**Hand-over after the visit to the tank farm's fire brigade**

The brigade buys for a group of refineries, and wants a radio-controlled, tracked firefighting robot with a water cannon, so that nobody has to stand within reach of a burning tank. We expect to build 30 a year. They'll pay about €95,000, so works cost must stay under €60,000.

**Water**
- 100 L/s with 1 MPa at the nozzle; everything wetted must bear 1.6 MPa.
- Two of their 75 mm hoses feed it, on G3 threads. A snagged hose pulls back with up to 5 kN.
- The cannon stands on a DN100 PN16 flange (eight M16 on a 180 mm circle), so their foam cannon also fits.
- It aims 80° to each side, and from 10° below level to 75° up. On level ground the robot must stand firm at full flow, without anchors.

**Getting there**
- Gates limit it to 1,200 mm wide, pipe racks to 1,500 mm high in any pose. Their trailer lift takes 1,200 kg.
- Bund ramps of 30°, kerbs and pipes 100 mm high, 5 km/h on the flat.
- Two hours' work on a charge, about half of it driving. Their charging posts give 96 V.
- If it dies, they'll drag it out with 10 kN.

**Surroundings**
- Explosive gas: group IIB, T4. Hose water and mud: IP65 at least. It works close to flames.
- The operator needs pictures by day and through smoke, all round, plus readings of gas, air temperature and distance ahead.
- An emergency stop must work without software, and loss of radio must stop everything.

**Our side**
We're a sheet-metal and machine shop that builds fire-engine bodies. There is no money for dies or press tools at this volume, and our mill has too little travel to bore a tall weldment.

## Design

**What the jet and the ground ask for**

At 1 MPa water leaves at √(2 × 10⁶ / 1,000) = 44.7 m/s, so 100 L/s pushes back with about 4.5 kN. That load sets the layout. The others are 5 kN on each hose inlet, 10 kN of towing and the 30° ramp. I estimate 1,318 kg: four track units of 153 kg and 706 kg of hull and equipment. That is over the limit, and I size the drives for it.

**Four short tracks that rock**

Two rigid tracks, each 2 m long, would need only two drives. Balanced on a 100 mm pipe, though, such a track has its nose about 200 mm up, and then drops it. I use four units, each free to rock on a pivot. Over a 100 mm kerb a unit tilts by atan(100 / 647) = 9°; it meets its polyurethane buffers at 20° and stops at 25°. Under the hull the drain tube is lowest, 115 mm up. The drive guards, inboard of the belts, are only 76 mm up, but they rise with the track units.

Each pivot is a 60 mm stub of C45 in two bronze bushes. With the hull on two units and a shock of three times its weight, one stub takes 10.4 kN. At the belt's outer edge that acts 195 mm from the journal's root: 97 MPa, before the notch of the 0.6 mm corner there; its fatigue life has to be worked out.

**Torque at the sprocket**

One turn moves the belt 15 × 72 = 1,080 mm, an effective radius of 172 mm. The ramp takes 1,318 × 9.81 × sin 30° = 6.5 kN, and rolling perhaps 0.9 kN more. Turning on the spot is harder: the tracks press on the ground 0.49 m from mid-length on average, and at a friction of 0.7 resist with 0.7 × 12.9 kN × 0.49 m = 4.4 kN m. Over the 0.93 m between belts that is 2.4 kN a unit, or 409 N m. A unit grips with only 0.7 × 12.9 / 4 = 2.3 kN, so the belts slip a little as the robot turns.

A 4.5 kW motor of 14 N m and a bought 30:1 wheel reducer give 14 × 30 × 0.93 = 390 N m, or 9.1 kN from four units. Turning draws on their peak, 950 N m each. At 100 rpm the robot does 6.5 km/h. Each spring-applied brake holds 32 × 30 = 960 N m, 22 kN in all. A cap on each reducer, behind the track cover, frees its track for towing.

One 100 mm bore in the inner side plate centres both motor and reducer. We can't bore it in the welded frame, so it is milled under size in the flat plate and ground in a fixture after welding.

**Where the cannon stands**

Amidships, the cannon would tip the robot less. But with the barrel's pivot at 922 mm and aimed 10° down, the underside of the nozzle's tip would be about 768 mm up, still over the deck, and the deck is at 778. Raising it lengthens the jet's lever. So it stands on a pedestal over the nose.

The barrel's line crosses both the slew and the elevation axis, so the jet turns neither. If the barrel's 13 kg and 6 kg of water and aiming camera all hung at the tip, elevation would need 19 × 9.81 × 0.432 = 81 N m. A 7 N m gearmotor and a 58:1 worm give 7 × 58 × 0.4 = 162 N m. The worm locks itself, which a spur gear wouldn't do without a brake. Slew uses the same gear.

Two crossed roller bearings, 41 mm apart, carry each swivel. Taken as a plain couple, the jet loads the worse one, with the barrel 15° down, with 4.5 × 223 / 41 + 2.2 = 27 kN. Water thrust, 1.6 MPa on a 100 mm bore, adds 12.6 kN along the axis. At the usual factor for crossed rollers that makes 27 + 0.44 × 12.6 = 33 kN, against 39 kN static.

**From hose to nozzle**

Two DN80 stainless pipes meet in a collector, and one DN100 pipe rises to the flange. A yoke takes the hoses' 10 kN to the hull through three M8 screws. With prying over the shims and an even share, each carries 10 × (1 + 40/15) / 3 = 12.2 kN, or 334 MPa. The nozzle's ring is 100 mm across and 9 mm wide: 2,830 mm² × 44.7 m/s × 0.8 = 101 L/s. A 500 N actuator slides the sleeve from jet to fog.

**Keeping a spark inside**

A purged electrical box would be lighter, but it needs two hours of clean air aboard and shuts the robot down when it leaks. I choose two flameproof boxes of 8 mm S355, tested at 1 MPa. Cross walls leave the battery box clear spans of 210 mm: 210² / 12 / (8² / 6) = 345 MPa, just under the yield of 355 if the plate is ordered with no minus tolerance; at 7.8 mm it would be 362. This costs mass; the battery lid alone is 39 kg.

Four 24 V, 100 Ah modules in series give 96 V and 9.6 kWh. Motors, cameras and lamps are flameproof, the spray valve's coil and the strobes potted, sensors intrinsically safe.

**Seeing, and staying cool**

A day and a thermal camera share a turning column, so one mast looks all round. Its drives give 0.65 × 40 × 0.4 = 10 N m, enough for 19 kg of heads 53 mm out of balance. The nose has a range sensor and a driving camera, each cheek a temperature probe, and the plinth a gas module. A spray head on the deck drops a water curtain over the shell.

**Making thirty without dies**

Hull, side plates and shell are laser-cut, folded and welded. Shafts, wheels and nozzle are turned. Only the two curved elbows and the brake hood are sand-cast in A356, where joined pieces would need many seams. To hold the works cost, all four track units are built from the same pieces, in two hands.

**Cables, assembly and service**

Each track motor has one 22 mm cable. Its free loop starts and ends along the pivot's direction, so it twists as the unit rocks. The stop button drops a safety relay that cuts the drives, the brakes' supply and the other motors; loss of radio drops the same relay.

Hull and battery come first, then pipes, control box and pedestal, track units, shell and cannon. The outer side plate unbolts to change a belt. Leads plug in from outside the control box. The main fuses are under its lid, so changing them is a workshop job.

**Check against the brief**

The pivot locks, water valve, slew interlock, larger yoke screws and lighter parts called for below aren't in the model that follows yet; they and the answer on pipes hold up its release. The foam cannon's adapter ring and its studs, supplied loose, aren't in it either.

- Flow: not shown yet. The 101 L/s rests on an assumed discharge coefficient of 0.8, so it is to be measured and the baffle's 9 mm gap set to suit; pipe losses and the 1.6 MPa proof are to be tested.
- Hoses: G3 threads met. The pull is to be tested: 334 MPa in the yoke's screws if they share evenly, against 640 for grade 8.8, but the middle one may take more. If the yoke bends over them like a beam, that one gets 11/16 of the pull, or 690 MPa, so they must be larger before the test.
- Flange: met, DN100 PN16. The riser's sealing spigot stands 24 mm above the seat, and a foam cannon with a bore under 100 mm would strike it. So an aluminium adapter ring comes with each robot, 26 mm thick and bored to 100 mm, with M16 studs 90 mm long. It seals on the spigot, and the foam cannon's gasket lies on top.
- Aim: met, ±90° and −15° to +90°. With slew past 65° to one side, the aiming bracket can meet steeply tilted camera heads, so on that side the controller must stop the slew at 60° until the heads are level, and hold them level beyond it; the model has no such interlock yet. They then pass 34 mm over the bracket, and an aiming camera hangs under it.
- Standing firm: missed as drawn, for the margin is too thin. At −10° the jet tips the hull about the rear pivots with 4.2 kN m, at −15° with 4.6, against an estimated 4.7 to 5.0 of weight. On a slope or above 1 MPa the nose can lift onto the buffers. Locks on all four track pivots must make it rigid before water flows: at 1,200 kg it then holds 11.8 × 0.816 = 9.6 kN m about the rear sprockets, against the jet's 5.3 at −10°. Sideways, over the lugs' outer edge, it holds 11.8 × 0.538 = 6.3 against 4.5. Aimed as low to the side, the jet swings the nose about the middle of the rear belts with 4.4 × 1.24 = 5.5 kN m. At a friction of 0.7 the braked belts, front and rear, hold 0.7 × (4.9 × 1.09 + 6.1 × 0.50) = 5.9, so sliding must be tested too, on wet ground. How the locks catch a rocked unit by remote control, and what they must bear, is to be worked out.
- Width: met, 1,191.6 mm at most; 1,184 over the track covers, 1,190.6 over their screw heads, and each track unit has 0.5 of end play. The cover pillars are 40 mm long, for 45 would make it 1,201.6.
- Height: met, 1,361 mm at the worst barrel angle.
- Mass: missed, about 1,318 kg. The flameproof boxes alone weigh more than the excess. At least 118 kg must go before it rides the lift, and what locks and valve add. Purging won't save that: battery cells stay live when the air is lost, and the control box has less steel than the excess. So battery, hull and track units must get lighter; by how much each has to be worked out.
- Ramp: met on torque, 9.1 kN against 7.4; grip to be tested. Kerbs and pipes: to be tested square on, where the belts meet them first; missed for a 100 mm pipe lying lengthwise between the belts, which can strike the drive guards. Clearing it takes 24 mm more under them and a new belt run: must the robot straddle pipes, or only cross them?
- Speed: met, 6.5 km/h.
- Two hours: to be tested; the battery allows 4.8 kW on average. 96 V: met as the battery's nominal voltage; the posts' charging voltage is to be checked.
- Towing: 15 MPa across the nose eye; the 8 mm plate behind it is to be tested. With the belts still braked, at a friction of 0.7, dragging takes 9.0 of the 10 kN on the flat, so that needs a trial too; up a ramp the reducers' caps must be turned first.
- IIB T4, IP65 and heat near flames: to be tested.
- Pictures and readings: provided; range in smoke to be tested.
- Stop and radio loss: met for all driven movement by the relay circuit, to be proved on each robot; missed for the water, which has no shut-off aboard and runs until the pump stops. To stop it too, the DN100 pipe needs a valve that springs shut, slowly, when the relay drops. Its flanges reach 110 mm from the pipe's axis, and the pedestal's floor lies 62 under it, so the pipe needs a new run; that and the pressure loss are to be worked out.
- Cost: not costed; parts and hours have to be added up against the €60,000 before release. The shared track pieces, cut and folded plate, and bought reducers serve it.

design.py (build123d, millimetres) builds the pieces and their assembly, and ends with product, the parts list, where each made piece names the folder of its shop programs. Its other words: bodies: what moves as one, the first standing still; joins: how the copies of a body hold; joints: a tree, each at 0 in the pose drawn; stops: copies that meet at the end of a range; couples: gears, screws, belts and cables; cables: drawn only; order: each copy with the way it comes from, and how far; show: about six seconds of the product at work; yearly: how many are made in a year; spec: the ratings, loads, sizes and flows of such a product; drives: what moves each axis; tools: tool points with their payload. Part 1 of 6:

FILE: design.py
"""Four-track firefighting and scouting robot. The nose points to -Y, X runs across, Z is up."""
import math
from contextlib import contextmanager
from functools import cache, partial

from build123d import *


def corners(x, y):
    return [(-x, -y), (x, -y), (x, y), (-x, y)]


# ---------------------------------------------------------------- standard parts
PITCH = {3: 0.5, 4: 0.7, 5: 0.8, 6: 1, 8: 1.25, 10: 1.5, 12: 1.75, 16: 2}
CLEAR = {3: 3.4, 4: 4.5, 5: 5.5, 6: 6.6, 8: 9, 10: 11, 12: 13.5, 16: 17.5}
CAP_HEAD = {3: (5.5, 2.5), 4: (7, 3), 5: (8.5, 4), 6: (10, 5), 8: (13, 6), 10: (16, 8), 12: (18, 10)}  # ISO 4762: head, key
BUTTON_HEAD = {3: (5.7, 1.65, 2), 4: (7.6, 2.2, 2.5), 5: (9.5, 2.75, 3), 6: (10.5, 3.3, 4)}  # ISO 7380: head, height, key
HEX_HEAD = {6: (10, 4, 5.2), 8: (13, 5.3, 6.8), 10: (16, 6.4, 8.4), 12: (18, 7.5, 10.8), 16: (24, 10, 14.8)}  # ISO 4017, 4032: flats, head, nut
WELD_NUT = {5: (9, 4), 8: (14, 6.5)}  # DIN 929: flats, height
STUD_HOLE = 9.5  # clears the flange of an M8 weld stud, ISO 13918
BEARINGS = {"6000": (10, 26, 8), "6005": (25, 47, 12), "6204": (20, 47, 14), "6205": (25, 52, 15), "7202": (15, 35, 11), "SX011820": (100, 125, 13)}
SEAT = 0.01  # a bearing's shaft seat is this much over size (k6)
GRIP = 0.02  # its housing seat is this much under size (N7)
AXLE_SEAT = BEARINGS["6204"][0] - 0.01  # g6: on a wheel's fixed axle the inner rings slide, and the spacers clamp them
BOND = 0.1  # a milled housing seat is this much over size, for retaining compound
PLAY, WET_PLAY, RUN_PLAY = 0.06, 0.14, 0.4  # comes off a pilot, off a sealed spigot of the waterway, and off one that moves
CAP_PLAY = 0.2  # comes off the pilot of a gear housing, or of a piece that only needs centring
FLAME_PLAY = 0.08  # comes off the pilot of a camera cap, which is a flame path to GB 3836.2, group IIB
GROOVE, FACE_GROOVE = (1.55, 2.7), (2.3, 4)  # depth and width: for a 2 mm O-ring, and for a 3 mm one in a flat face
CUT_PLAY = 0.3  # added to a laser-cut hole that locates a piece
LEAD = 0.8  # lead-in chamfer
FACING, SKIM = 1, 0.5  # comes off a plate whose face is milled, and off one whose face is ground
SEAL_LEAD, SEAL_FLARE = 2, 2.3  # lead-in of 30 degrees for a seal, ISO 3601-2: its length, and what it adds to the diameter
SHEET, BEND = 3, 3  # the shell's steel and its inside bend radius
GREASE_NIPPLE_D = 8  # thread, major diameter
GREASE_NIPPLE_DEEP = 5.5  # length of the thread
GREASE_NIPPLE_AF = 9  # hexagon, across flats
GREASE_NIPPLE_BODY = 3  # height of the hexagon
GREASE_NIPPLE_ANGLE = 0  # the head's lean from the thread's axis
GREASE_NIPPLE_Z = 3  # height at which the head's axis leaves the thread's
GREASE_NIPPLE_OUT = 0  # along the head's axis to its foot
GREASE_NIPPLE_HEAD = 6.5  # diameter of the head's bead, which the coupler grips

# ---------------------------------------------------------------- track units
# In a unit, u runs outward from the middle plane and v from mid-length toward the large end.
UNITS = {"front left": (1, -1), "front right": (-1, -1), "rear left": (1, 1), "rear right": (-1, 1)}
BELT_U, BELT_WIDTH, BELT_PITCH, BELT_LINKS = 465, 180, 72, 30  # rubber track 180 x 72 x 30
CARCASS, CORD_DEPTH, LUG, HORN = 26, 7, 15, 22
SPROCKET_V, SPROCKET_R, SPROCKET_TIP, SPROCKET_T, SPROCKET_TEETH = 816, 165, 180, 20, 15  # teeth
IDLER_V, IDLER_R, IDLER_HALF, IDLER_TRAVEL = 168.5, 91, 35, 40
WHEEL_VS, WHEEL_R, WHEEL_HALF = range(316, 647, 110), 45, 52
SPROCKET_Z, IDLER_Z, WHEEL_Z = (r + CARCASS + LUG for r in (SPROCKET_R, IDLER_R, WHEEL_R))
TOP_RUN = 2 * math.degrees(math.atan2(SPROCKET_R - IDLER_R, SPROCKET_V - IDLER_V))
SPAN_HALF, INNER_T, OUTER_T = 76, 12, 8  # side plates: half the room between them, and their thickness
PLATE_GAP = (9, 27)  # to the upper and the lower run; a step's edge lifts the belt 25 between two wheels
INNER_U, OUTER_U = BELT_U - SPAN_HALF - INNER_T, BELT_U + SPAN_HALF + OUTER_T  # their outer faces
SPIGOT_D, SPIGOT_L = 16, 7  # axle ends in the plates
JACK_V, JACK_LENGTH, BLOCK = 225, 90, (30, 25, 25)  # belt tensioner
JACK_WINDOW, JACK_WINDOW_AT = (52, 52), (279, 134)  # for the spanner
SPACER_D, IDLER_SPACER_D, AXLE_SHORT = 26, 32, 0.5  # the spacers carry the bolts' clamp, for the axle's shoulder stops short of the plate
SLOT_WASHER = (10.5, 28, 4)  # DIN 6340: it bridges the idler's slot
PIVOT_V, PIVOT_Z, PIVOT_D, PIVOT_SWING = 430, 190, 60, 25
PIVOT_TUBE_D, PIVOT_TUBE_U, BUSH_D, BUSH_L, BUSH_FLANGE, END_PLAY = 90, 365, 70, 50, 5, 0.5
BUSH_GRIP, PIVOT_PLAY = 0.1, 0.3  # the press fit and the tube's weld close the bush in by about 0.13
STUB_FLANGE, STUB_T, STUB_PCD, STUB_BOLTS, STUB_NECK, STUB_CAP, CAP_PCD, GREASE_DEPTH = 136, 20, 110, 8, 84, 10, 38, 60
MUD_HOLE = (625, 195, 90)  # v, z, diameter
STOP_ARM, STOP_D, STOP_U = 120, 30, 324
GUIDE_V, GUIDE, GUIDE_SCREWS, GUIDE_DROP = 490, (150, 42, 40), (-45, 45), 4  # one under each edge of the belt
GUIDE_WELL = (25, 20)  # a screw's head and washer lie in it, so nothing stands in the lane of the belt's horns
COVER_U, COVER_DEPTH, RIM_T = 592, 39, 2
COVER_LARGE, COVER_SMALL, COVER_KINK = (SPROCKET_V, 207, 150), (181, 134, 77), (515, 104, 60)  # v, z, radius
COVER_SCREWS = [(573, 220), (644, 220), (610, 100), (681, 100), (382, 86), (453, 86)]
STANDOFF = COVER_U - SHEET - OUTER_U

# ---------------------------------------------------------------- track drives
DRUM_D, DRUM_BORE, DRUM_U, DRUM_PCD, DRUM_BOLTS = 234, 196, 262, 215, 8
# The motor is flameproof to GB 3836.2, group IIB: its pilots have 13 and 21 mm of unbroken metal at a gap of 0.06, and its shaft 25 mm at 0.2.
END_T, END_FLOOR, END_PILOT, END_SKIRT = 12, 18, 16, 186  # the end plate's rim and floor, its pilot's length and bore
SHIELD_D, SHIELD_T, SHIELD_PILOT, SHIELD_SKIRT = 200, 13, 26, 190  # the shield's floor, its pilot's length and bore
SHAFT_LAND, LAND_GAP, MOTOR_SEAL, SHIELD_NOSE = 25, 0.2, (24, 38, 5), 62  # the flame path lies between the bearing and the seal
DRIVE_PILOT, DRIVE_PILOT_L, DRIVE_PLAY = 100, 5.5, 0.03  # one bore in the inner plate centres both motor and reducer
END_U = DRUM_U - END_T
STATOR_U, STACK, STATOR_BORE, ROTOR_BORE, ROTOR_GRIP = 290, 60, 124, 36, 0.05
MOTOR_SHAFT_U, MOTOR_SHAFT_END, KEY, KEY_US = 222, 448, (6, 20), (236, 431)  # DIN 6885 keys
KEY_SEAT = (KEY[0] - 0.02, KEY[1])  # P9
LAND_U = INNER_U - SHIELD_T + BEARINGS["6205"][2] + 1
SEAL_U = LAND_U + SHAFT_LAND
SUN_U = SEAL_U + MOTOR_SEAL[2] + 2
BRAKE_D, BRAKE_L, BRAKE_PCD = 128, 48, 112
ENCODER_D, ENCODER_U, READER_R, READER_SCREWS = 71, 275, 45, (-12, 12)
HOOD, HOOD_R, HOOD_DEPTH, HOOD_FLANGE, HOOD_RIM = (148, 184), 50, 64, 10, (1.5, 20)  # the rim stands so far out, and so high
HOOD_WALL, HOOD_TOP, HOOD_INNER_R, HOOD_SEAL = 7, 8, 62, 176  # 25 mm of flame path lie outside the O-ring
HOOD_SEAT, HOOD_GLAND_R, HOOD_BOSS, MOTOR_CABLE = 8, 66, (42, 66), 22  # the cable enters under the axis
LEAD_HOLE = (72, 22)  # the leads pass the end plate so far under the axis, in this hole
REDUCER_FLANGE, REDUCER_T, HUB_D, HUB_FLANGE, SPROCKET_PCD, TRACK_RATIO = 240, 18, 150, 196, 174, 30
GUARD_R, GUARD_U, GUARD_ARC, GUARD_HOLE, GUARD_STEP, GUARD_ROWS = 132, 280, 150, 24, 33, (25, 72)

# ---------------------------------------------------------------- frame
HULL_X, HULL_Y, HULL_BOTTOM, HULL_TOP, HULL_SIDE, HULL_END, HULL_FLOOR = 320, 580, 120, 360, 10, 8, 5
RIB, RIB_END, REAR_RIB_Z, WING = (150, 70), 25, 308, 80  # they stiffen the hull's ends against the jet and the hoses
SILL, SILL_T, SILL_Y = 60, 5, (-420, 400)
SHELF, SHELF_T, BUFFER_D, BUFFER_H, BUFFER_U = (50, 280), 16, 50, 50, 346
BUFFER_TIP, BUFFER_THREAD, BUFFER_STUD = 42, 10, 15  # conical, so it has room to bulge between hull and side plate
BUFFER_TOUCH = 20  # a bar meets its buffer at this angle, and the robot's weight squeezes it to the full swing
BUFFER_Z = PIVOT_Z + STOP_ARM * math.sin(math.radians(BUFFER_TOUCH)) + STOP_D / 2
BUFFER_ARM = STOP_ARM * math.cos(math.radians(PIVOT_SWING))
NOSE, NOSE_WALL, NOSE_Y, NOSE_Z = (150, 120), 6, -845, 292
EYE_Y, EYE_R, EYE_HOLE, EYE_T = -884, 30, 26, 20
REAR_EYES = [(-130, 270), (130, 270)]
MOTOR_SOCKETS, SOCKET_ELBOW = [(-240, 160), (240, 160)], (36, 75)  # in the hull's ends; the angled plug's mouth stands so far out, and to the side
MOTOR_SHELL = 58  # the size of a hybrid plug whose contacts carry 150 A
COVER_PLATE_AT, COVER_PLATE_T, COVER_PLATE_BOLTS = (0, 265), 4, [(100, 0), (65, 55), (-65, 55), (-100, 0), (-65, -55), (65, -55)]
POST_OUTLINE = [(440, 335), (545, 335), (545, 368), (525, 368), (525, 464), (490, 464), (490, 368), (440, 368)]
POST_T, POST_BOLT, POST_TAB, POST_TAB_Y = 8, (507, 412), (32, 70, 6), 529
GROMMET_HOLE = 30

# ---------------------------------------------------------------- waterway
FEED_D, FEED_WALL, FEED_X, FEED_Z, FEED_END = 88.9, 3, 75, 378, 620  # DN80
MAIN_D, MAIN_WALL, MAIN_Z = 114.3, 6, 424  # DN100, schedule 40: its mitre bears 32 bar by ASME B31.3
COLLECTOR, COLLECTOR_WALL, COLLECTOR_PLATE, COLLECTOR_Y, COLLECTOR_Z = (300, 200, 76), 10, 15, -510, 400  # a slice of hollow section between two plates
BACK_PLATE = 16 - SKIM
COLLECTOR_FRONT, COLLECTOR_BACK = COLLECTOR_Y - COLLECTOR[2] / 2 - COLLECTOR_PLATE, COLLECTOR_Y + COLLECTOR[2] / 2 + BACK_PLATE
FOOT_Z, FOOT_BOLT = 340, 44
FEED_FLANGE, FEED_PCD, FEED_SET_BACK, FEED_SEAL = (104, 14), 114, 7, 90  # a socket-weld flange: the pipe stops on a shoulder behind the O-ring
YOKE_XS, YOKE_Z, YOKE_T, YOKE_SHIM = (-150, 0, 150), 338, 12, 3  # the shims are peeled to the gap that is left when the flanges are tight
CRADLE, CRADLE_YS = (110, 30, 12), (-755, -715)
SPRAY_TAP_X = 90
DRAIN_OUTLET, DRAIN_Y = 28, -440  # the drain valve's outlet lies so far under the collector; its tube leaves through the floor here
INLET_THREAD, INLET_PITCH, INLET_L = 87.9, 2.309, 50  # G3 for a Storz 75 coupling
RISER_TOP = 560

# ---------------------------------------------------------------- pedestal and nose sensors
PED_FRONT, PED_NOSE_X, PED_X, PED_CORNER, PED_BACK, PED_CHIN = -886, 78, 120, -795, -590, (-838, 470)
PED_BOTTOM, PED_TOP, PED_T, PED_PLATE = 362, 586, 4, 10
PED_BOLTS, PED_BAR = [(x, y) for x in (-101, 101) for y in (-760, -620)], (30, 180, 20)
PED_GLANDS = [(-765, 440), (-725, 410)]
MONITOR_Y, FLANGE_D, FLANGE_PCD, FLANGE_BOLTS, SEAT_T, FLANGE_T, STUD_L = -753, 220, 180, 8, 17, 18, 55  # DN100 PN16
SENSOR_BOX, SENSOR_Z, SENSOR_SCREWS, SENSOR_SCREW_OUT = (144, 28, 76), 508, (-16, 16), 7  # its screws go in at the sides
SENSOR_POCKET, SENSOR_BAR = (136, 60), (42, 14, 8)
DRIVE_CAMERA_Y, DRIVE_CAMERA_Z, DRIVE_CAMERA_D, FORK_Y = -938, 400, 76, -901

# ---------------------------------------------------------------- shell; most points are (y, z), those on level faces (x, y)
SIDE_X, DECK_X, DECK_Z, EAVE_Z, DECK_FRONT, DECK_REAR = 360, 338, 778, 752, -436, 549
STRIP_FOOT, SLOPE_TOP, SLOPE_KNEE, LAMP_FACE = (-457.8, 731.8), (-459, 731), (-608, 594), (-642, 548)
CHEEK_IN, CHEEK_X, CHEEK_BOTTOM, CHEEK_BACK, CHEEK_JOIN, SKIRT_Z = 121, 270, 363, -515, -469, 421
TAIL_TOP, TAIL_TIP, TAIL_RETURN = (553, DECK_Z), (738, 586), (700, 568)
APRON_X, APRON = 320, [TAIL_RETURN, (730, 530), (560, 447), (540, 364), (405, 364), (405, 560)]
SIDE_OUTLINE = [(-465, SKIRT_Z), (-465, 719), (-453.5, 731), (-445, 749.5), (580, 749.5), TAIL_TIP, (658, 547), (505, 535), (400, 455), (395, 365),
                (7, 365), (7, 398), (-16, 398), (-16, 365), (-372, 365), (-372, 432), (-382, 442), (-392, 432), (-392, SKIRT_Z)]
EAVE_SCREWS = [(y, 741) for y in (-382, -302, -51, 29, 435, 513)]
CHEEK_SCREWS, TAIL_SCREWS = [(-429, 702), (-445, 674), (-447, 545), (-447, 500)], [(565, 714), (567, 569)]
SKIRT_BOLTS, SIDE_HOLE = [(-352, 408), (27, 380), (372, 385)], (-382, 681)
RAIL_Y, RAIL_Z, RAIL_T = (-405, 535), (722, 750.8), 6
BROW_X, BROW_S, BROW_SCREWS, BONNET_SCREWS, SLOPE_SCREW_S = 325, (-12, 24), (205, 286), (-60, 60), 12  # s runs down the slope
BONNET_FOOT, BONNET_FOOT_SCREWS = -636, [(-85, -627), (85, -627)]
LAMP_X, LAMP_Z, LAMP_D, LAMP_DEPTH, STRAP_T = 193, 461, 112, 70, 5
WINDOW_X, WINDOW_WIDTH, WINDOW_Y, PROBE_Y, POCKET_DRAIN = 196, 57, (-567, -484), -520, (20, -556)
PLINTH_TOP, PLINTH_X, PLINTH_Y, PLINTH_FLARE, PLINTH_GAP = 860, 190, (-427, -109), 10, 0.4
VENT, VENT_Z, VENT_STEP, VENT_SHIFT, VENT_REACH = (17, 3.2), 817, 7.8, 7.5, 138  # slot, middle row, row to row, slant, from the middle
PLINTH_GLANDS, PLINTH_GLAND_Z = (-17, 17), 806
SHOULDER_X, SHOULDER_TOP_X, SHOULDER_Y, SHOULDER_LENGTH, SHOULDER_TOP, SHOULDER_KNEE = (210, 363.5), (228, 316), 309, 218, 827, 782
STROBE_Z, STROBE_L = 759, 105
STROBE_SCREWS, STROBE_FOOT = [(-28, 0), (28, 0)], 3
SPRAY_Y, SPRAY_BASE, SPRAY_BASE_Y, STALK, STALK_PCD = 250, (112, 200, 26), 312, 54, 44
HATCH, HATCH_Y = (160, 80, 46), 502
ANTENNA_X, ANTENNA_Y, ANTENNA_TOP = 265, 466, 1191
STOP_X, ISOLATOR_X, SOCKET_X, TAIL_SWITCH_Z = 150, -150, 0, 690
DECK_GROMMETS = [(0, SPRAY_Y), *[(s * 285, SHOULDER_Y) for s in (-1, 1)]]
BOX_X, BOX_T = 410, 2
BOX_OUTLINE = [(-181, 732), (-413, 585), (-413, 494), (-296, 397), (275, 397), (482, 536), (482, 732)]
DOOR_OUTLINE, DOOR_GAP = [(-196, 692), (-380, 576), (-380, 507), (-277, 420), (268, 420), (296, 439), (296, 692)], 1.5
BOX_POSTS = [(-130, 714), (420, 700), (400, 530), (-342, 456)]
HINGE_YS, HINGE_Z, HINGE_LENGTH, KNUCKLE = (-103, 201), 419, 66, 8
LOCK_YS, LOCK_Z, LOCK_D, LOCK_L = (-125, 215), 655, 19, 8
PULL_Y, PULL_Z, PULL = 46, 640, (96, 36)
DOOR_STOP, DOOR_SWING, DOOR_FRAME = (420, 20, 5), 115, 20

# ---------------------------------------------------------------- monitor
SWIVEL_D, WATERWAY, THROAT, GEAR_Z = 100, 86, 80, 676
GEAR_D, GEAR_H, GEAR_LIP, GEAR_PCD, GEAR_PILOT = 148, 62, 4, 137, 4
GEAR_SCREW_ANGLES = (0, 45, 90, 135, 180, 225, 315)
DIRT_SEAL, GEAR_RIM, NECK_L, NIPPLE_AT = (110, 120, 7), 125, 12, (-24, -80)  # the seal sits in a rim on the housing and runs on the elbow's neck
WORM_SEAL, WORM_CAP, WORM_STUB = (14, 24, 7), 8, 21
WORM_SLOT, TANG_PLAY = (5, 7), 0.1  # the slot's width and depth, and what comes off a gearmotor's tang
GEARMOTOR_PILOT = (26, BEARINGS["7202"][1] - GRIP - PLAY, 2)  # bore, diameter, length: it centres in the barrel and bears on the outer ring
WEEP_R, BASE_WEEPS, ELBOW_WEEPS = 55.5, (19, (-96, -6)), (7, (-22.5,))  # depth and angles of the gears' drains
WORM_MODULE, WORM_D, WORM_TEETH, WORM_HALF, BARREL_HALF, BARREL_FRONT, BARREL_SCREW = 2, 28, 58, 18, 56, 98, 23
WORM_OFFSET = (WORM_D + WORM_MODULE * WORM_TEETH) / 2
WHEEL_HUB, WHEEL_KEY_H, WHEEL_KEY_SEAT = GEAR_H - GEAR_LIP - GEAR_PILOT - 2 * BEARINGS["SX011820"][2], 4, 2.5  # low keys, DIN 6885-3
WHEEL_KEYWAYS = (SWIVEL_D + 2 * (WHEEL_KEY_H - WHEEL_KEY_SEAT + 0.2), KEY[0] + 0.05)
# The housing's screws clamp lip, outer ring, spacer, outer ring, shim and pilot in one column, and no preload passes the rollers.
GEAR_SHIM, PILOT_BORE = 0.5, 116  # peeled until the housing's foot stands 0.03 proud
GEAR_SPACER = (WORM_MODULE * (WORM_TEETH + 2) + 1, BEARINGS["SX011820"][1] - BOND, WHEEL_HUB)  # ground to one length with the wheel's hub
MATCHING = 0.15  # comes off each end of hub and spacer
SPACER_CUT = WORM_OFFSET - WORM_D / 2 - WORM_MODULE - 1  # from the axis: beyond this the spacer is open for the worm
SOCKET_D, SOCKET_DEPTH, SOCKET_SCREW_Z, SPIGOT_BORE, DIMPLE = 126, 39, 20, 82, 4.5  # 2 mm of wall stay under the drill's point
SOCKET_STEP, TIP_D = 28, 94  # the spigot's seal sits on a smaller tip, and so passes the screws' holes untouched
SOCKET_BOLTS, SOCKET_SCREWS, NOZZLE_SCREWS = range(0, 360, 90), [a for a in range(0, 360, 30) if a % 90], range(15, 375, 45)  # angles; their points stand in dimples, as pins in shear
BELL_SCREWS = (60, 90, 120, 150, 240, 270, 300, 330)  # where a key gets at them
ELEVATION_X, ELEVATION_Y, ELEVATION_Z, ELEVATION, ELEVATION_WORM = -85, -812, 922, 34, 14  # far face of its gear; the barrel's angle; the worm's lean
LOWER_PIPE_D, UPPER_PIPE_D, ELBOW_R, ELBOW_SWING, ELBOW_RISE, ELBOW_FLANGE = 102, 110, 58, 55, 8, 14
ELBOW_START, ELBOW_LEAN, CROWN_X, BELL_D = 33, 81, 76, 142
ELBOW_HUB, GUSSET_T, GUSSET_ANGLES = (124, 22, 34), 8, (-25, 29)  # the hub behind the flange: diameter, where it ends, where its cone meets the pipe
JUNCTION_DROP, JUNCTION_SCREWS = 18, (-34, 34)
BRACKET_BOSS, BRACKET, BRACKET_SCREWS = (78, 74, 46), (180, 50), (-11, 11)  # across, above and along the barrel
BRACKET_RIB = (14, 52, 55)
GAUGE_BOSS = (20, 62, 150)
OUTLET, OUTLET_L, NOZZLE_D, NOZZLE_LIP, LIP_D, LIP_T = 208, 28, 122, 398, 142, 12  # along the barrel
BAFFLE_GAP, BAFFLE_D = 9, 110  # 100 L/s at 1 MPa, with a discharge coefficient of 0.8
SPIDER_T, SPIDER_L, VANE = 8, 30, 7  # it holds the baffle against 12.6 kN
SLEEVE_BACK, SLEEVE_STEP, SLEEVE_TIP, SLEEVE_D, SLEEVE_STROKE, BAND = 322, 358, 432, 160, 30, 22
ACTUATOR_ANGLE, ACTUATOR_R, ACTUATOR_EYES, LUG_R = 217.5, 94, (258, 420), 8

# ---------------------------------------------------------------- camera unit
CAMERA_Y, HEAD_X, HEAD_Z = -279, 175, 1123
BASE_D, BASE_TOP, BASE_FLANGE, BASE_PCD, BASE_LID, CAMERA_WALL = 178, 973, (220, 8), 200, 8, 8
CAP_PILOT, SHAFT_GAP, CAMERA_SEAL = 16, 0.24, (35, 47, 7)  # flame paths: the caps' pilots, and the bores round the shafts
PAN_BOSS, COLUMN_HAT = (62, 48), (84, 60)  # the boss stands on the lid and holds the upper bearing; the column's floor covers it
BASE_GLAND_Z, BASE_GLAND_ANGLES = 900, (242, 298)
COLUMN_D, COLUMN_BOTTOM, COLUMN_TOP, COLUMN_FLOOR, COLUMN_CAP = 148, 975, 1236, 46, 8
COLUMN_SOCKET, COLUMN_PLAY = (136, 28), 0.1  # the flame path; the floor's O-ring sits above it on a smaller tip, and so passes the screws' holes untouched
COLUMN_SCREW_Z, COLUMN_SCREW_ANGLES, COLUMN_RING_Z = 12, (45, 135, 225, 315), 41  # from the column's foot; from the floor's underside
SPINDLE_D, SPINDLE_BORE, SPINDLE_NECK, TRUNNION_D, TRUNNION_X, TILT_SHAFT_HALF = 25, 13, 27, 70, (48, 94), 122
CAMERA_MODULE, CAMERA_WORM_D, CAMERA_TEETH, CAMERA_WHEEL, WHEEL_HUB_D = 1.5, 18, 40, (14, 12), 40  # the wheel: length of hub and teeth
CAMERA_WORM_OFFSET, CAMERA_WORM_HALF = (CAMERA_WORM_D + CAMERA_MODULE * CAMERA_TEETH) / 2, (12, 34)  # to the end of its thread, and of its journals
BRACKET_HALF, BRACKET_GAP, BRACKET_FOOT, PAN_FOOT, TILT_FOOT = 18, 25, corners(13, 12), 6, 10
MOTOR_FACE, MOTOR_SCREWS, MOTOR_SHAFT_D, MOTOR_CAN, TANG = 36, [(-13, -13), (13, -13)], 10, 40, 4
TILT_KEY_SLIDE, HUB_SCREW_X, HUB_DIMPLE, CAP_POCKET, MODULE_SCREWS = 24, 105, 3, (92, 6), [(-34, 0), (34, 0)]
CAP_HOLLOW = (118, 4)  # in the column's cap: its diameter, and how far its floor lies under the cap's shoulder
HEAD_D, HEAD_FRONT, HEAD_REAR, HEAD_CAP, HEAD_HUB, WINDOW_D, WIPER_Z = 121, -107, 124, 8, 56, 52, 40  # from the tilt axis
WIPER_SWING, WIPER_L = 70, 57
GLASS_D, GLASS_T, GLASS_LEDGE, GLASS_PLAY = 62, 6, 3, 0.2  # both windows go in from inside, against a ledge; their cemented paths are 16 and 11 long
CIRCLIP, CIRCLIP_GROOVE = (55, 2), (65, 2.15)  # DIN 472 62 x 2, behind each window: its bore and thickness
SHADE_SPACER = (8, 8)  # welded on a spot face, so no screw passes the head's wall
SHADE_R, SHADE_FRONT, SHADE_REAR, SHADE_T, SHADE_SCREWS = 68, -150, 152, 1.5, (-60, 85)
SHADE_SEAT = SHADE_R - SHADE_SPACER[1] - 0.1

# ---------------------------------------------------------------- battery and controls
# Both boxes are flameproof to GB 3836.2, group IIB. They are welded of S355 and tested at 1 MPa: bulkheads and stays keep the spans
# under 220, and the screws are of grade 12.9. Flange and stays are milled level on the welded box and then ground in one set-up, and the lid is ground;
# they are left bare and greased where they meet.
EX_WALL, EX_BEND, EX_FLANGE, EX_LID = 8, 18, 19, 10 - SKIM
EX_STOCK = 3  # on flange and stays, for what welding pulls them out of true
EX_RIM, EX_CORD, EX_SCREW, EX_CORNER = 32, 5, 21.5, 10  # from the opening: to the flange's edge, the sealing cord, the screws; its corners' radius
BATTERY_Y, BAY, RUNG, BAYS = 30, 174, 44, 4  # one module in each bay
BATTERY_ROOM = (526, BAYS * BAY + (BAYS - 1) * RUNG, 169)  # inside width and length, and the height of the walls
BAY_YS = [BATTERY_Y + (k - (BAYS - 1) / 2) * (BAY + RUNG) for k in range(BAYS)]
RUNG_YS = [y + (BAY + RUNG) / 2 for y in BAY_YS[:-1]]
BATTERY, BATTERY_STUD_X, POLE_X, POLE_Z = (430, 165, 135), 230, 130, 143
BATTERY_STUDS = [(side * BATTERY_STUD_X, y - BATTERY_Y) for y in BAY_YS for side in (-1, 1)]
BATTERY_GLAND_XS = (-190, -POLE_X)
BEARER_X, BEARER_YS, BEARER_Z, BEARER = 334, (-230, 230), 427, (700, 60, 8)
EARTH_STUDS = [(290, 230, BEARER_Z + BEARER[2]), (325, 110, HULL_TOP + SILL_T)]
CONTROL_ROOM, PANEL = (484, 624, 190), (446, 620, 6)
CONTROL_FACE = CONTROL_ROOM[1] / 2 + EX_WALL
STAYS, STAY_D, STAY_FOOT = corners(79, 74) + corners(79, 195), 28, (16, 6)  # the foot stands in a hole in the floor, and is welded from both sides
CONTROL_Z = BEARER_Z + BEARER[2]
PANEL_Z = CONTROL_Z + EX_WALL + PANEL[2]
CONTROL_STUDS = corners(190, 72) + corners(68, 285)
DRIVE_X, MOTOR_PLUG = 159, (40, 17, 75)  # a drive's angled plug: its place, the height of its mouth, and where that ends
MODULES = {  # length, width, height, places
    "Motor drive": (200, 120, 70, [(x, y, math.copysign(90, y)) for x, y in corners(DRIVE_X, 190)]),
    "Converter": (150, 110, 55, [(-148, 0, 0)]), "Vehicle controller": (150, 110, 42, [(148, 0, 0)]),
    "Main fuse": (100, 84, 45, [(0, 245, 90)]), "Contactor": (128, 96, 72, [(0, 135, 0)]), "Radio": (110, 70, 32, [(0, -200, 0), (0, -273, 0)]),
    "Safety relay": (110, 44, 70, [(0, -101, 0)]), "Safety barrier": (110, 36, 70, [(0, -144, 0)])}
PLUG_HEIGHT = 12
MOTOR_PORT_Z, POWER_PORT_Z, SIGNAL_PORT_Z = PANEL_Z + MODULES["Motor drive"][2] + MOTOR_PLUG[1], 558, 598
PORTS = {  # the connectors of the control box: thread, height, and places in the front and the rear wall
    "Motor connector": (32, MOTOR_PORT_Z, {-1: (-DRIVE_X, DRIVE_X), 1: (-DRIVE_X, DRIVE_X)}), "Power connector": (25, POWER_PORT_Z, {-1: (), 1: (-24, 24)}),
    "Signal connector": (16, SIGNAL_PORT_Z, {-1: (-198, -165, -110, -75, -17, 17, 50, 80, 110, 138, 165, 198), 1: (-130, -80, 40, 80, 130)})}
PLUGS = {  # on each module's top: x, y, diameter
    "Motor drive": {"power": (-58, 18, 20), "bus": (-58, -18, 12), "stop": (-28, -18, 12)},
    "Converter": {"power": (-30, 40, 16), "board": (30, 40, 16), "controller": (48, 0, 12), "radio 0": (48, -22, 12), "radio 1": (48, -44, 12), "safety relay": (20, -40, 16)},
    "Vehicle controller": {name: (20 * (k % 6) - 50, 28 * (k // 6) - 42, 14) for k, name in enumerate((
        "radio 1", "radio 0", "drive camera", "barrier", "drive 0", "drive 1", "monitor", "camera", "safety relay", "spare", "drive 3", "drive 2", "supply", "board"))},
    "Main fuse": {"converter": (0, 0, 12), **{f"{name} {pole}": (x, y, 22) for name, x in (("battery", 22), ("contactor", -22)) for pole, y in (("plus", 24), ("minus", -24))}},
    "Contactor": {"plus": (-14, -30, 22), "minus": (14, -30, 22), "coil": (0, 30, 10), **{f"drive {k}": (x, y, 18) for k, (x, y) in enumerate(corners(38, 34))}},
    "Radio": {"supply": (-28, 15, 12), "data": (28, 15, 12), "aerial": (0, -15, 14)},
    "Safety relay": {name: (20 * (k % 4) - 30, 22 * (k // 4) - 11, 12) for k, name in enumerate(("drive 1", "supply", "controller", "drive 0", "drive 3", "button", "board", "drive 2"))},
    "Safety barrier": {"controller": (-32, 0, 12), **{name: (26 + x, y, 10) for name, (x, y) in zip(("right probe", "left probe", "ranger", "gas"), corners(7.5, 8))}}}
BOARD, BOARD_T, BOARD_LIFT, BOARD_HOLES = (110, 150), 1.6, 10, corners(50, 70)
BOARD_PLUGS = {"supply": (-44, 40), "monitor": (-21, -64), "camera": (21, -64), "right lamp": (-46, -38), "left lamp": (46, -38), "valve": (46, -16), "right strobe": (-28, 66),
               "left strobe": (28, 66), "stop": (9, 66), "contactor": (-9, 66), "bus": (46, 40)}
GAS_MODULE, GAS_PLACE = (130, 70, 48), (135, -268)


# ================================================================ modelling helpers
LOW = (Align.CENTER, Align.CENTER, Align.MIN)
HIGH = (Align.CENTER, Align.CENTER, Align.MAX)
UP, DOWN, AFT, FORE, LEFT, RIGHT = (0, 0, 1), (0, 0, -1), (0, 1, 0), (0, -1, 0), (1, 0, 0), (-1, 0, 0)


def sin(angle):
    return math.sin(math.radians(angle))


def cos(angle):
    return math.cos(math.radians(angle))


def at(origin, z=UP, x=None):
    return Plane(origin, x_dir=x, z_dir=z).location


def circle_of(pcd, count, first=0):
    return [(pcd / 2 * cos(first + 360 * k / count), pcd / 2 * sin(first + 360 * k / count)) for k in range(count)]


def spin(*outline):
    """Revolves corners (diameter, z) about Z. A third number is the chamfer of that corner."""
    points = []
    for k, (d, z, *edge) in enumerate(outline):
        here = Vector(d / 2, z)
        neighbours = [Vector(o[0] / 2, o[1]) for o in (outline[k - 1], outline[(k + 1) % len(outline)])]
        points += [here + (n - here).normalized() * edge[0] for n in neighbours] if edge else [here]
    with BuildSketch(Plane.XZ) as section:
        Polygon(*[(p.X, p.Y) for p in points], align=None)
    revolve(section.sketch, Axis.Z)


def bore(d, places, depth, mode=Mode.SUBTRACT):
    """Holes that go in at each place, against its Z."""
    with Locations(*places):
        Cylinder(d / 2, depth, align=HIGH, mode=mode)


def tapped(size, places, depth):
    """Blind threads, with the tap drill's run-out under them."""
    bore(size, places, depth)
    bore(size - PITCH[size], places, depth + 2 * PITCH[size])


def on_face(points, z, way=UP):
    return [at((x, y, z), way) for x, y in points]


def round_about(d, z, angles):
    """Places on a cylinder about Z that look outward."""
    return [at((d / 2 * cos(a), d / 2 * sin(a), z), (cos(a), sin(a), 0), UP) for a in angles]


def belted(*circles):
    """The outline of a taut band round circles (x, y, radius), listed anticlockwise."""
    normals = []
    for (x0, y0, r0), (x1, y1, r1) in zip(circles, circles[1:] + circles[:1]):
        normals.append(math.degrees(math.atan2(y1 - y0, x1 - x0) - math.acos((r0 - r1) / math.hypot(x1 - x0, y1 - y0))))
    rim = lambda c, a: (c[0] + c[2] * cos(a), c[1] + c[2] * sin(a))
    with BuildSketch() as outline:
        with BuildLine():
            for k, c in enumerate(circles):
                a, b = normals[k - 1], normals[k]
                ThreePointArc(rim(c, a), rim(c, a + (b - a) % 360 / 2), rim(c, b))
                Line(rim(c, b), rim(circles[(k + 1) % len(circles)], b))
        make_face()
    return outline.sketch


def normal_of(points):
    return sum((a.cross(b) for a, b in zip(points, points[1:] + points[:1])), Vector()).normalized()


def fold(inside, *panels, t=SHEET, r=BEND):
    """Folded sheet. Each panel is (corners of its outer face, the earlier panel that it is bent from).
    The metal lies on the side of the first panel where the point inside is. Other edges that meet are open corner seams."""
    faces, parents = [[Vector(p) for p in points] for points, _ in panels], [parent for _, parent in panels]
    sides = lambda f: list(zip(f, f[1:] + f[:1]))
    has = lambda f, a, b: any((a - p).length + (b - q).length < 0.01 for p, q in sides(f))
    for k, face in enumerate(faces):
        if normal_of(face).dot(Vector(inside) - face[0]) > 0 if k == 0 else any(has(faces[parents[k]], a, b) for a, b in sides(face)):
            face.reverse()
    normals, solids, tangents = [normal_of(f) for f in faces], [], {}
    for k, face in enumerate(faces):
        lines = []
        for a, b in sides(face):
            along, back = (b - a).normalized(), 0
            mate = next((j for j, f in enumerate(faces) if j != k and has(f, b, a)), None)
            if mate is not None:
                convex = normals[k].cross(normals[mate]).dot(along) > 0
                slope = math.tan(math.radians(normals[k].get_angle(normals[mate])) / 2)
                back = (r + t * convex) * slope if parents[k] == mate or parents[mate] == k else t * convex * slope + 0.2
            lines.append((a + normals[k].cross(along) * back, along, mate))
        points = [q + e * ((p - q).cross(d).dot(normals[k]) / e.cross(d).dot(normals[k])) for (p, d, _), (q, e, _) in zip(lines[-1:] + lines, lines)]
        tangents.update({(k, line[2]): side for line, side in zip(lines, sides(points))})
        solids.append(Solid.extrude(Face(Wire.make_polygon(points)), -normals[k] * t))
    for k, parent in list(enumerate(parents))[1:]:
        (a, b), (c, d), n = tangents[parent, k], tangents[k, parent], normals[parent]
        along = (b - a).normalized()
        a, b = a + along * max(0, (d - a).dot(along)), b + along * min(0, (c - b).dot(along))
        convex = n.cross(normals[k]).dot(along) > 0
        axis = Axis(a - n * (r + t), along) if convex else Axis(a + n * r, -along)
        solids.append(Solid.revolve(Face(Wire.make_polygon([a, b, b - n * t, a - n * t])), n.get_angle(normals[k]), axis))
    add(solids[0].fuse(*solids[1:], tol=1e-4).clean())


def fold_box(top, base, t=SHEET, r=BEND):
    """A panel with a flange bent down from each side; top and base are matching corners."""
    inside = sum((Vector(p) for p in base), Vector()) / len(base)
    fold(inside, (top, None), *[([top[k - 1], top[k], base[k], base[k - 1]], 0) for k in range(len(top))], t=t, r=r)


def fold_strip(inside, section, x0, x1, t=SHEET, r=BEND):
    """A strip from x0 to x1, bent along the corners (y, z) of its outer face."""
    fold(inside, *[([(x0, *a), (x1, *a), (x1, *b), (x0, *b)], k - 1 if k else None) for k, (a, b) in enumerate(zip(section, section[1:]))], t=t, r=r)


def level(points, z):
    return [(x, y, z) for x, y in points]


# ================================================================ standard parts
def hexagon(flats, z0, z1, mode=Mode.ADD):
    with BuildSketch(Plane.XY.offset(z0)) as sketch:
        RegularPolygon(flats / 2, 6, major_radius=False)
    extrude(sketch.sketch, amount=z1 - z0, mode=mode)


def make_cap_screw(size, length):
    head, key = CAP_HEAD[size]
    with BuildPart() as screw:
        spin((0, -length), (size, -length, 0.4), (size, 0), (head, 0), (head, size, 0.08 * size), (0, size))
        hexagon(key, 0.45 * size, size, Mode.SUBTRACT)
    return screw.part


def make_button_screw(size, length):
    head, height, key = BUTTON_HEAD[size]
    with BuildPart() as screw:
        spin((0, -length), (size, -length, 0.4), (size, 0), (head, 0), (head, 0.15 * height), (0.8 * head, 0.65 * height), (0.5 * head, height), (0, height))
        hexagon(key, 0.35 * height, height, Mode.SUBTRACT)
    return screw.part


def make_hex_bolt(size, length):
    with BuildPart() as bolt:
        spin((0, -length), (size, -length, 0.6), (size, 0), (0, 0))
        hexagon(HEX_HEAD[size][0], 0, HEX_HEAD[size][1])
    return bolt.part


def make_flange_bolt(size, length):
    with BuildPart() as bolt:
        spin((0, -length), (size, -length, 0.6), (size, 0), (2.2 * size, 0), (2.2 * size, 1.5), (1.5 * size, 2.6), (0, 2.6))
        hexagon(1.5 * size, 2, 0.92 * size)
    return bolt.part


def make_set_screw(size, length):
    with BuildPart() as screw:
        spin((0, -length), (size, -length, 0.15 * size), (size, 0), (0, 0))
        hexagon(size / 2, -size / 2, 0, Mode.SUBTRACT)
    return screw.part


def make_nut(size):
    with BuildPart() as nut:
        hexagon(HEX_HEAD[size][0], 0, HEX_HEAD[size][2])
        Hole(size / 2)
    return nut.part


def make_lock_nut(size):
    flats, _, height = HEX_HEAD[size]
    with BuildPart() as nut:
        hexagon(flats, 0, height)
        spin((0, height), (0.94 * flats, height), (0.8 * flats, height + 0.3 * size), (0, height + 0.3 * size))
        Hole(size / 2)
    return nut.part


def make_weld_stud(length):
    with BuildPart() as stud:
        spin((0, 0), (9, 0), (9, 1), (8, 1), (8, length, 0.5), (0, length))
    return stud.part


def make_grease_nipple_nipple():
    lean = math.radians(GREASE_NIPPLE_ANGLE)
    along = (math.sin(lean), 0, math.cos(lean))
    with BuildPart() as nipple:
        Cylinder(GREASE_NIPPLE_D / 2, GREASE_NIPPLE_DEEP, align=(Align.CENTER, Align.CENTER, Align.MAX))
        chamfer(nipple.edges().group_by(Axis.Z)[0], 0.6)
        with BuildSketch():
            RegularPolygon(GREASE_NIPPLE_AF / 2, 6, major_radius=False, rotation=30)  # a flat faces +x
        extrude(amount=GREASE_NIPPLE_BODY)
        with BuildSketch(Plane(origin=(0, 0, GREASE_NIPPLE_Z), x_dir=(along[2], 0, -along[0]), z_dir=(0, -1, 0))):  # half the head
            f = GREASE_NIPPLE_OUT
            Polygon((0, 0), (3, 0), (3, f), (2.45, f + 1.4), (2.45, f + 2.8), (GREASE_NIPPLE_HEAD / 2, f + 3.8), (GREASE_NIPPLE_HEAD / 2, f + 4.9), (1.6, f + 7.5), (0, f + 7.5), align=None)
        revolve(axis=Axis((0, 0, GREASE_NIPPLE_Z), along))
        with Locations(Plane(origin=(0, 0, GREASE_NIPPLE_Z), x_dir=(along[2], 0, -along[0]), z_dir=along).offset(GREASE_NIPPLE_OUT + 7.5)):
            Cylinder(1, 1, mode=Mode.SUBTRACT)
            with Locations((0, 0, -0.9)):
                Sphere(0.9)  # the ball that closes it
        with Locations((0, 0, -GREASE_NIPPLE_DEEP)):
            Cylinder(1.25, GREASE_NIPPLE_DEEP + GREASE_NIPPLE_Z, align=(Align.CENTER, Align.CENTER, Align.MIN), mode=Mode.SUBTRACT)
    return nipple.part


def make_sleeve(inner, outer, length):
    with BuildPart() as sleeve:
        spin((inner, 0), (outer, 0), (outer, length), (inner, length))
    return sleeve.part


def make_bearing_ring(number, outer):
    small, large, width = BEARINGS[number]
    split = small + 0.32 * (large - small)
    return make_sleeve(split + 0.6, large, width) if outer else make_sleeve(small, split, width)


def housing_seat(number):
    return BEARINGS[number][1] - GRIP, BEARINGS[number][2]


def make_o_ring(inner, cord):
    with BuildPart() as ring:
        Torus((inner + cord) / 2, cord / 2)
    return ring.part


def cord_groove(bore_d, play, z0, z1):
    """For a 2 mm O-ring in a pilot, listed from z0 to z1."""
    return [(bore_d - play, z0), (bore_d - 2 * GROOVE[0], z0), (bore_d - 2 * GROOVE[0], z1), (bore_d - play, z1)]


def sealed_pilot(bore_d, shoulder, end):
    """From a cap's shoulder to the end of its pilot, with the O-ring's groove at the root."""
    return [*cord_groove(bore_d, FLAME_PLAY, shoulder, shoulder + math.copysign(GROOVE[1], end - shoulder))[1:], (bore_d - FLAME_PLAY, end, 0.5)]


def make_lip_seal(shaft, seat, width):
    with BuildPart() as seal:
        spin((shaft + 3, 0), (seat + 0.1, 0, 0.5), (seat + 0.1, width), (shaft + 3, width), (shaft - 0.3, 0.7 * width), (shaft - 0.3, 0.5 * width))
    return seal.part


def make_flange_stud():
    with BuildPart() as stud:
        spin((0, 0), (16, 0, 1.2), (16, STUD_L, 1.2), (0, STUD_L))
    return stud.part


def make_key(width, length, height):
    """DIN 6885 A, lying along X."""
    with BuildPart() as key:
        with BuildSketch():
            SlotOverall(length, width)
        extrude(amount=height)
    return key.part


def key_seat(place, width, length):
    """The pocket of a key whose underside lies at place."""
    with BuildSketch(Plane(place)) as seat:
        SlotOverall(length, width)
    extrude(seat.sketch, amount=width, mode=Mode.SUBTRACT)


def keyway(width, reach, z0, z1):
    with Locations((0, 0, z0)):
        Box(reach, width, z1 - z0, align=(Align.MIN, Align.CENTER, Align.MIN), mode=Mode.SUBTRACT)

def make_gland(size, cable):
    with BuildPart() as gland:
        spin((0, -8), (size, -8), (size, 0), (size + 2, 0), (size + 2, 26), (size - 4, 30), (0, 30))
        for z0, z1 in ((0, 5), (13, 24)):
            hexagon(size + 4, z0, z1)
        Hole(cable / 2)
    return gland.part


def make_grommet(wall):
    """For a hole GROMMET_HOLE in a wall from z = -wall to 0."""
    with BuildPart() as grommet:
        spin((17, -wall - 3), (34, -wall - 3, 1.5), (34, -wall), (GROMMET_HOLE, -wall), (GROMMET_HOLE, 0), (38, 0), (38, 3, 1.5), (17, 3))
    return grommet.part


def make_standoff(size, length):
    """Hexagon pillar, with a stud below and a thread in its top."""
    with BuildPart() as pillar:
        hexagon(HEX_HEAD[size][0], 0, length)
        bore(size, [at((0, 0, 0))], OUTER_T, Mode.ADD)
        bore(size, [at((0, 0, length))], 14)
    return pillar.part


# ================================================================ track units
def band(grow):
    """The belt's inner face, grown outward."""
    return belted((SPROCKET_V, SPROCKET_Z, SPROCKET_R + grow), (IDLER_V, IDLER_Z, IDLER_R + grow))


def belt_place(links):
    """A place on the belt's inner face, so many links from the sprocket's far end: X along the belt, Z outward."""
    run, s = SPROCKET_V - IDLER_V, links * BELT_PITCH
    large, small = (SPROCKET_V, SPROCKET_Z, SPROCKET_R), (IDLER_V, IDLER_Z, IDLER_R)
    for (v, z, r), start, sweep, straight in ((large, 0, 90 + TOP_RUN, run), (small, 90 + TOP_RUN, 180 - TOP_RUN, run), (large, 270, 90, math.inf)):
        arc = math.radians(sweep) * (r + CORD_DEPTH)
        if s <= arc + straight:
            a, on = start + sweep * min(s / arc, 1), max(s - arc, 0)
            return at((v + r * cos(a) - on * sin(a), z + r * sin(a) + on * cos(a), 0), (cos(a), sin(a), 0), (-sin(a), cos(a), 0))
        s -= arc + straight


def make_belt():
    edge = BELT_WIDTH / 2
    with BuildPart() as lug:
        with BuildSketch(Plane.XY.offset(CARCASS - 4)):
            Polygon((-24, 1), (16, 1), (16, 36), (27, 52), (27, edge - 1), (-19, edge - 1), (-19, 52), (-24, 36), align=None)
        with BuildSketch(Plane.XY.offset(CARCASS + LUG)):
            Polygon((-16, 5), (8, 5), (8, 36), (18, 52), (18, edge - 17), (-10, edge - 17), (-10, 52), (-16, 36), align=None)
        loft(ruled=True)
    with BuildPart() as horn:
        with BuildSketch(Plane.XY.offset(3)):
            Rectangle(32, 15)
        with BuildSketch(Plane.XY.offset(-HORN)):
            Rectangle(14, 9)
        loft(ruled=True)
    with BuildPart() as belt:
        extrude(band(CARCASS), amount=edge, both=True)
        extrude(band(0), amount=edge, both=True, mode=Mode.SUBTRACT)
        with Locations(*[belt_place(k / 2) * Rot(0, 0, 180 * k) for k in range(2 * BELT_LINKS)]):
            add(lug.part)
        extrude(band(CARCASS + LUG), amount=edge, both=True, mode=Mode.INTERSECT)
        with Locations(*[belt_place(k + 0.5) * Pos(0, y) for k in range(BELT_LINKS) for y in (-21, 21)]):
            add(horn.part)
        with Locations(*[belt_place(k) * Pos(0, 0, 6) for k in range(BELT_LINKS)]):
            Box(38, SPROCKET_T + 4, 22, mode=Mode.SUBTRACT)  # pockets between the steel cores
    return belt.part


def make_sprocket():
    root, tip = math.degrees(14 / SPROCKET_R), math.degrees(6 / SPROCKET_TIP)
    polar = lambda r, a: (r * cos(a), r * sin(a))
    with BuildPart() as sprocket:
        with BuildSketch():
            with BuildLine():
                for a in range(0, 360, 360 // SPROCKET_TEETH):
                    Polyline(polar(SPROCKET_R, a - root), polar(SPROCKET_TIP, a - tip), polar(SPROCKET_TIP, a + tip), polar(SPROCKET_R, a + root))
                    RadiusArc(polar(SPROCKET_R, a + root), polar(SPROCKET_R, a + 360 / SPROCKET_TEETH - root), -SPROCKET_R)
            make_face()
            Circle((HUB_D + CUT_PLAY) / 2, mode=Mode.SUBTRACT)
            with Locations(*circle_of(SPROCKET_PCD, DRUM_BOLTS)):
                Circle(CLEAR[12] / 2, mode=Mode.SUBTRACT)
            with Locations(*circle_of(255, 10)):
                Circle(22, mode=Mode.SUBTRACT)  # mud falls through
        extrude(amount=SPROCKET_T)
    return sprocket.part


def side_plate_outline():
    above, below = PLATE_GAP
    with BuildSketch() as outline:
        add(Pos(0, (below - above) / 2) * band(-(below + above) / 2))
        with Locations(*[(v, WHEEL_Z) for v in WHEEL_VS]):
            Circle((SPIGOT_D + CUT_PLAY) / 2, mode=Mode.SUBTRACT)
        with Locations((IDLER_V + IDLER_TRAVEL / 2 - 8, IDLER_Z)):
            SlotCenterToCenter(IDLER_TRAVEL, SPIGOT_D + CUT_PLAY, mode=Mode.SUBTRACT)
        with Locations((PIVOT_V, PIVOT_Z)):
            Circle((PIVOT_TUBE_D + CUT_PLAY) / 2, mode=Mode.SUBTRACT)
        with Locations(JACK_WINDOW_AT):
            RectangleRounded(*JACK_WINDOW, 10, mode=Mode.SUBTRACT)
        with Locations(*guide_screws()):
            Circle(4, mode=Mode.SUBTRACT)  # M8
    return outline.sketch


def make_inner_plate(stock=0):
    with BuildPart() as plate:
        with BuildSketch():
            add(side_plate_outline())
            with Locations((PIVOT_V - STOP_ARM, PIVOT_Z), (PIVOT_V + STOP_ARM, PIVOT_Z)):
                Circle((STOP_D + CUT_PLAY) / 2, mode=Mode.SUBTRACT)
            with Locations(MUD_HOLE[:2]):
                Circle(MUD_HOLE[2] / 2, mode=Mode.SUBTRACT)
            with Locations((SPROCKET_V, SPROCKET_Z)):
                Circle(DRIVE_PILOT / 2 - stock, mode=Mode.SUBTRACT)
                with Locations(*circle_of(DRUM_PCD, DRUM_BOLTS)):
                    Circle(CLEAR[10] / 2, mode=Mode.SUBTRACT)
        extrude(amount=INNER_T / 2, both=True)
    return plate.part


def guide_place(along=0, below=0):
    """The middle of the belt guide, under the upper run."""
    r = IDLER_R - 0.5 - GUIDE[1] / 2 - below
    s = (GUIDE_V - IDLER_V) / cos(TOP_RUN) + along
    return IDLER_V - r * sin(TOP_RUN) + s * cos(TOP_RUN), IDLER_Z + r * cos(TOP_RUN) + s * sin(TOP_RUN)


def guide_screws():
    return [guide_place(s, GUIDE_DROP) for s in GUIDE_SCREWS]


def make_outer_plate():
    with BuildPart() as plate:
        with BuildSketch():
            add(side_plate_outline())
            with Locations((PIVOT_V - STOP_ARM, PIVOT_Z), (PIVOT_V + STOP_ARM, PIVOT_Z)):
                Circle((SPIGOT_D + CUT_PLAY) / 2, mode=Mode.SUBTRACT)
            with Locations((SPROCKET_V, SPROCKET_Z)):
                Circle(105, mode=Mode.SUBTRACT)  # reaches the sprocket's bolts
            with Locations(*COVER_SCREWS):
                Circle(3, mode=Mode.SUBTRACT)  # M6
        extrude(amount=OUTER_T / 2, both=True)
    return plate.part


def guide_wells(z):
    return on_face([(s, -GUIDE_DROP) for s in GUIDE_SCREWS], z)


def make_belt_guide():
    length, height, width = GUIDE
    with BuildPart() as guide:
        with BuildSketch():
            Rectangle(length, height)
            fillet(vertices().group_by(Axis.Y)[-1], 20)
        extrude(amount=width / 2, both=True)
        with Locations(*guide_wells(width / 2)):
            CounterBoreHole(CLEAR[8] / 2, GUIDE_WELL[0] / 2, GUIDE_WELL[1], width)
    return guide.part


def wheel_bore(half):
    """Seats for two 6204 bearings, from one end to the other."""
    seat, width = housing_seat("6204")
    return [(seat, half, LEAD), (seat, half - width - 2), (30, half - width - 2), (30, width + 2 - half), (seat, width + 2 - half), (seat, -half, LEAD)]


def make_road_wheel():
    d = 2 * WHEEL_R
    with BuildPart() as wheel:
        spin((d, -WHEEL_HALF, 2), (d, -31), (42, -31), (42, 31), (d, 31), (d, WHEEL_HALF, 2), *wheel_bore(WHEEL_HALF))
    return wheel.part


def make_idler():
    d = 2 * IDLER_R
    with BuildPart() as idler:
        spin((66, -IDLER_HALF, 1), (66, -17), (78, -13), (d, -13, 2), (d, 13, 2), (78, 13), (66, 17), (66, IDLER_HALF, 1), *wheel_bore(IDLER_HALF))
        bore(25, on_face(circle_of(122, 8, 22.5), 13), 26)
    return idler.part


def make_axle(half):
    collar, seat, end = half - BEARINGS["6204"][2] - 2, AXLE_SEAT, SPAN_HALF + SPIGOT_L
    with BuildPart() as axle:
        side = [(25, collar), (seat, collar), (seat, SPAN_HALF - AXLE_SHORT, LEAD), (SPIGOT_D, SPAN_HALF - AXLE_SHORT), (SPIGOT_D, end, LEAD), (0, end)]
        spin(*[(d, -z, *edge) for d, z, *edge in side[::-1]], *side)
        tapped(10, [at((0, 0, end)), at((0, 0, -end), DOWN)], 27)
    return axle.part


def make_wheel_axle():
    return make_axle(WHEEL_HALF)


def make_idler_axle():
    return make_axle(IDLER_HALF)


def make_wheel_spacer():
    return make_sleeve(BEARINGS["6204"][0] + 0.2, SPACER_D, SPAN_HALF - WHEEL_HALF + 2)


def make_idler_spacer():
    """Its nose bears on the inner ring alone; its wide end puts 275 mm2 on the plate beside the slot, 130 MPa at 35 kN."""
    inner, length = BEARINGS["6204"][0] + 0.2, SPAN_HALF - IDLER_HALF + 2
    with BuildPart() as spacer:
        spin((inner, 0), (SPACER_D, 0), (SPACER_D, 2), (IDLER_SPACER_D, 5), (IDLER_SPACER_D, length), (inner, length))
    return spacer.part


def make_tension_block():
    with BuildPart() as block:
        Box(*BLOCK, align=LOW)
        Hole(6)  # M12
    return block.part


def make_stop_bar():
    length = BELT_U + SPAN_HALF - STOP_U
    with BuildPart() as bar:
        spin((0, 0), (STOP_D, 0, 1.5), (STOP_D, length, LEAD), (SPIGOT_D, length), (SPIGOT_D, length + SPIGOT_L, LEAD), (0, length + SPIGOT_L))
        tapped(10, [at((0, 0, length + SPIGOT_L))], 27)
    return bar.part


def make_pivot_tube():
    length = OUTER_U - PIVOT_TUBE_U
    with BuildPart() as tube:
        spin((BUSH_D, 0, LEAD), (PIVOT_TUBE_D, 0, LEAD), (PIVOT_TUBE_D, length, LEAD), (BUSH_D, length, LEAD),
             (BUSH_D, length - BUSH_L - 2), (BUSH_D - 3, length - BUSH_L - 2), (BUSH_D - 3, BUSH_L + 2), (BUSH_D, BUSH_L + 2))
    return tube.part


def make_pivot_bush():
    with BuildPart() as bush:
        spin((PIVOT_D, -BUSH_L, LEAD), (BUSH_D + BUSH_GRIP, -BUSH_L, LEAD), (BUSH_D + BUSH_GRIP, 0), (STUB_NECK, 0), (STUB_NECK, BUSH_FLANGE, 0.5), (PIVOT_D, BUSH_FLANGE, LEAD))
    return bush.part


STUB_JOURNAL = (PIVOT_D - PIVOT_PLAY, PIVOT_TUBE_U - BUSH_FLANGE - HULL_X, OUTER_U + BUSH_FLANGE + END_PLAY - HULL_X)  # diameter, from, to


def make_pivot_stub():
    journal, neck, end = STUB_JOURNAL
    with BuildPart() as stub:
        spin((0, 1 - HULL_SIDE), (PIVOT_D, 1 - HULL_SIDE, LEAD), (PIVOT_D, 0), (STUB_FLANGE, 0, LEAD), (STUB_FLANGE, STUB_T, LEAD), (STUB_NECK, STUB_T, 1.5),
             (STUB_NECK, neck, LEAD), (journal, neck, 0.6), (journal, end, 1), (0, end))
        bore(CLEAR[10], on_face(circle_of(STUB_PCD, STUB_BOLTS, 22.5), STUB_T), STUB_T)
        tapped(10, on_face(circle_of(CAP_PCD, 3, 30), end), 17)
        bore(6, [at((0, 0, end))], GREASE_DEPTH + 4)  # grease comes out between the bushes
        bore(4, round_about(journal, end - GREASE_DEPTH, (90,)), journal / 2)
    return stub.part


def make_pivot_cap():
    with BuildPart() as cap:
        spin((0, 0), (STUB_NECK, 0, LEAD), (STUB_NECK, STUB_CAP, 2), (0, STUB_CAP))
        bore(CLEAR[10], on_face(circle_of(CAP_PCD, 3, 30), STUB_CAP), STUB_CAP)
        bore(8, [at((0, 0, STUB_CAP))], STUB_CAP)  # M8 x 1
    return cap.part


def cover_outline(inset=0):
    return belted(*[(v, z, r - inset) for v, z, r in (COVER_LARGE, COVER_SMALL, COVER_KINK)])


def make_cover_face():
    with BuildPart() as face:
        with BuildSketch():
            add(cover_outline())
            with Locations(*COVER_SCREWS):
                Circle(CLEAR[6] / 2, mode=Mode.SUBTRACT)
        extrude(amount=SHEET / 2, both=True)
    return face.part


def make_cover_rim():
    depth = COVER_DEPTH - SHEET
    with BuildPart() as rim:
        extrude(cover_outline(), amount=depth / 2, both=True)
        extrude(cover_outline(RIM_T), amount=depth / 2, both=True, mode=Mode.SUBTRACT)
        with Locations(Pos(COVER_SCREWS[2][0], COVER_KINK[1] - COVER_KINK[2] + 5) * Rot(0, 0, 2.7)):
            Box(0.5, 30, depth, mode=Mode.SUBTRACT)  # the welded butt, underneath
    return rim.part
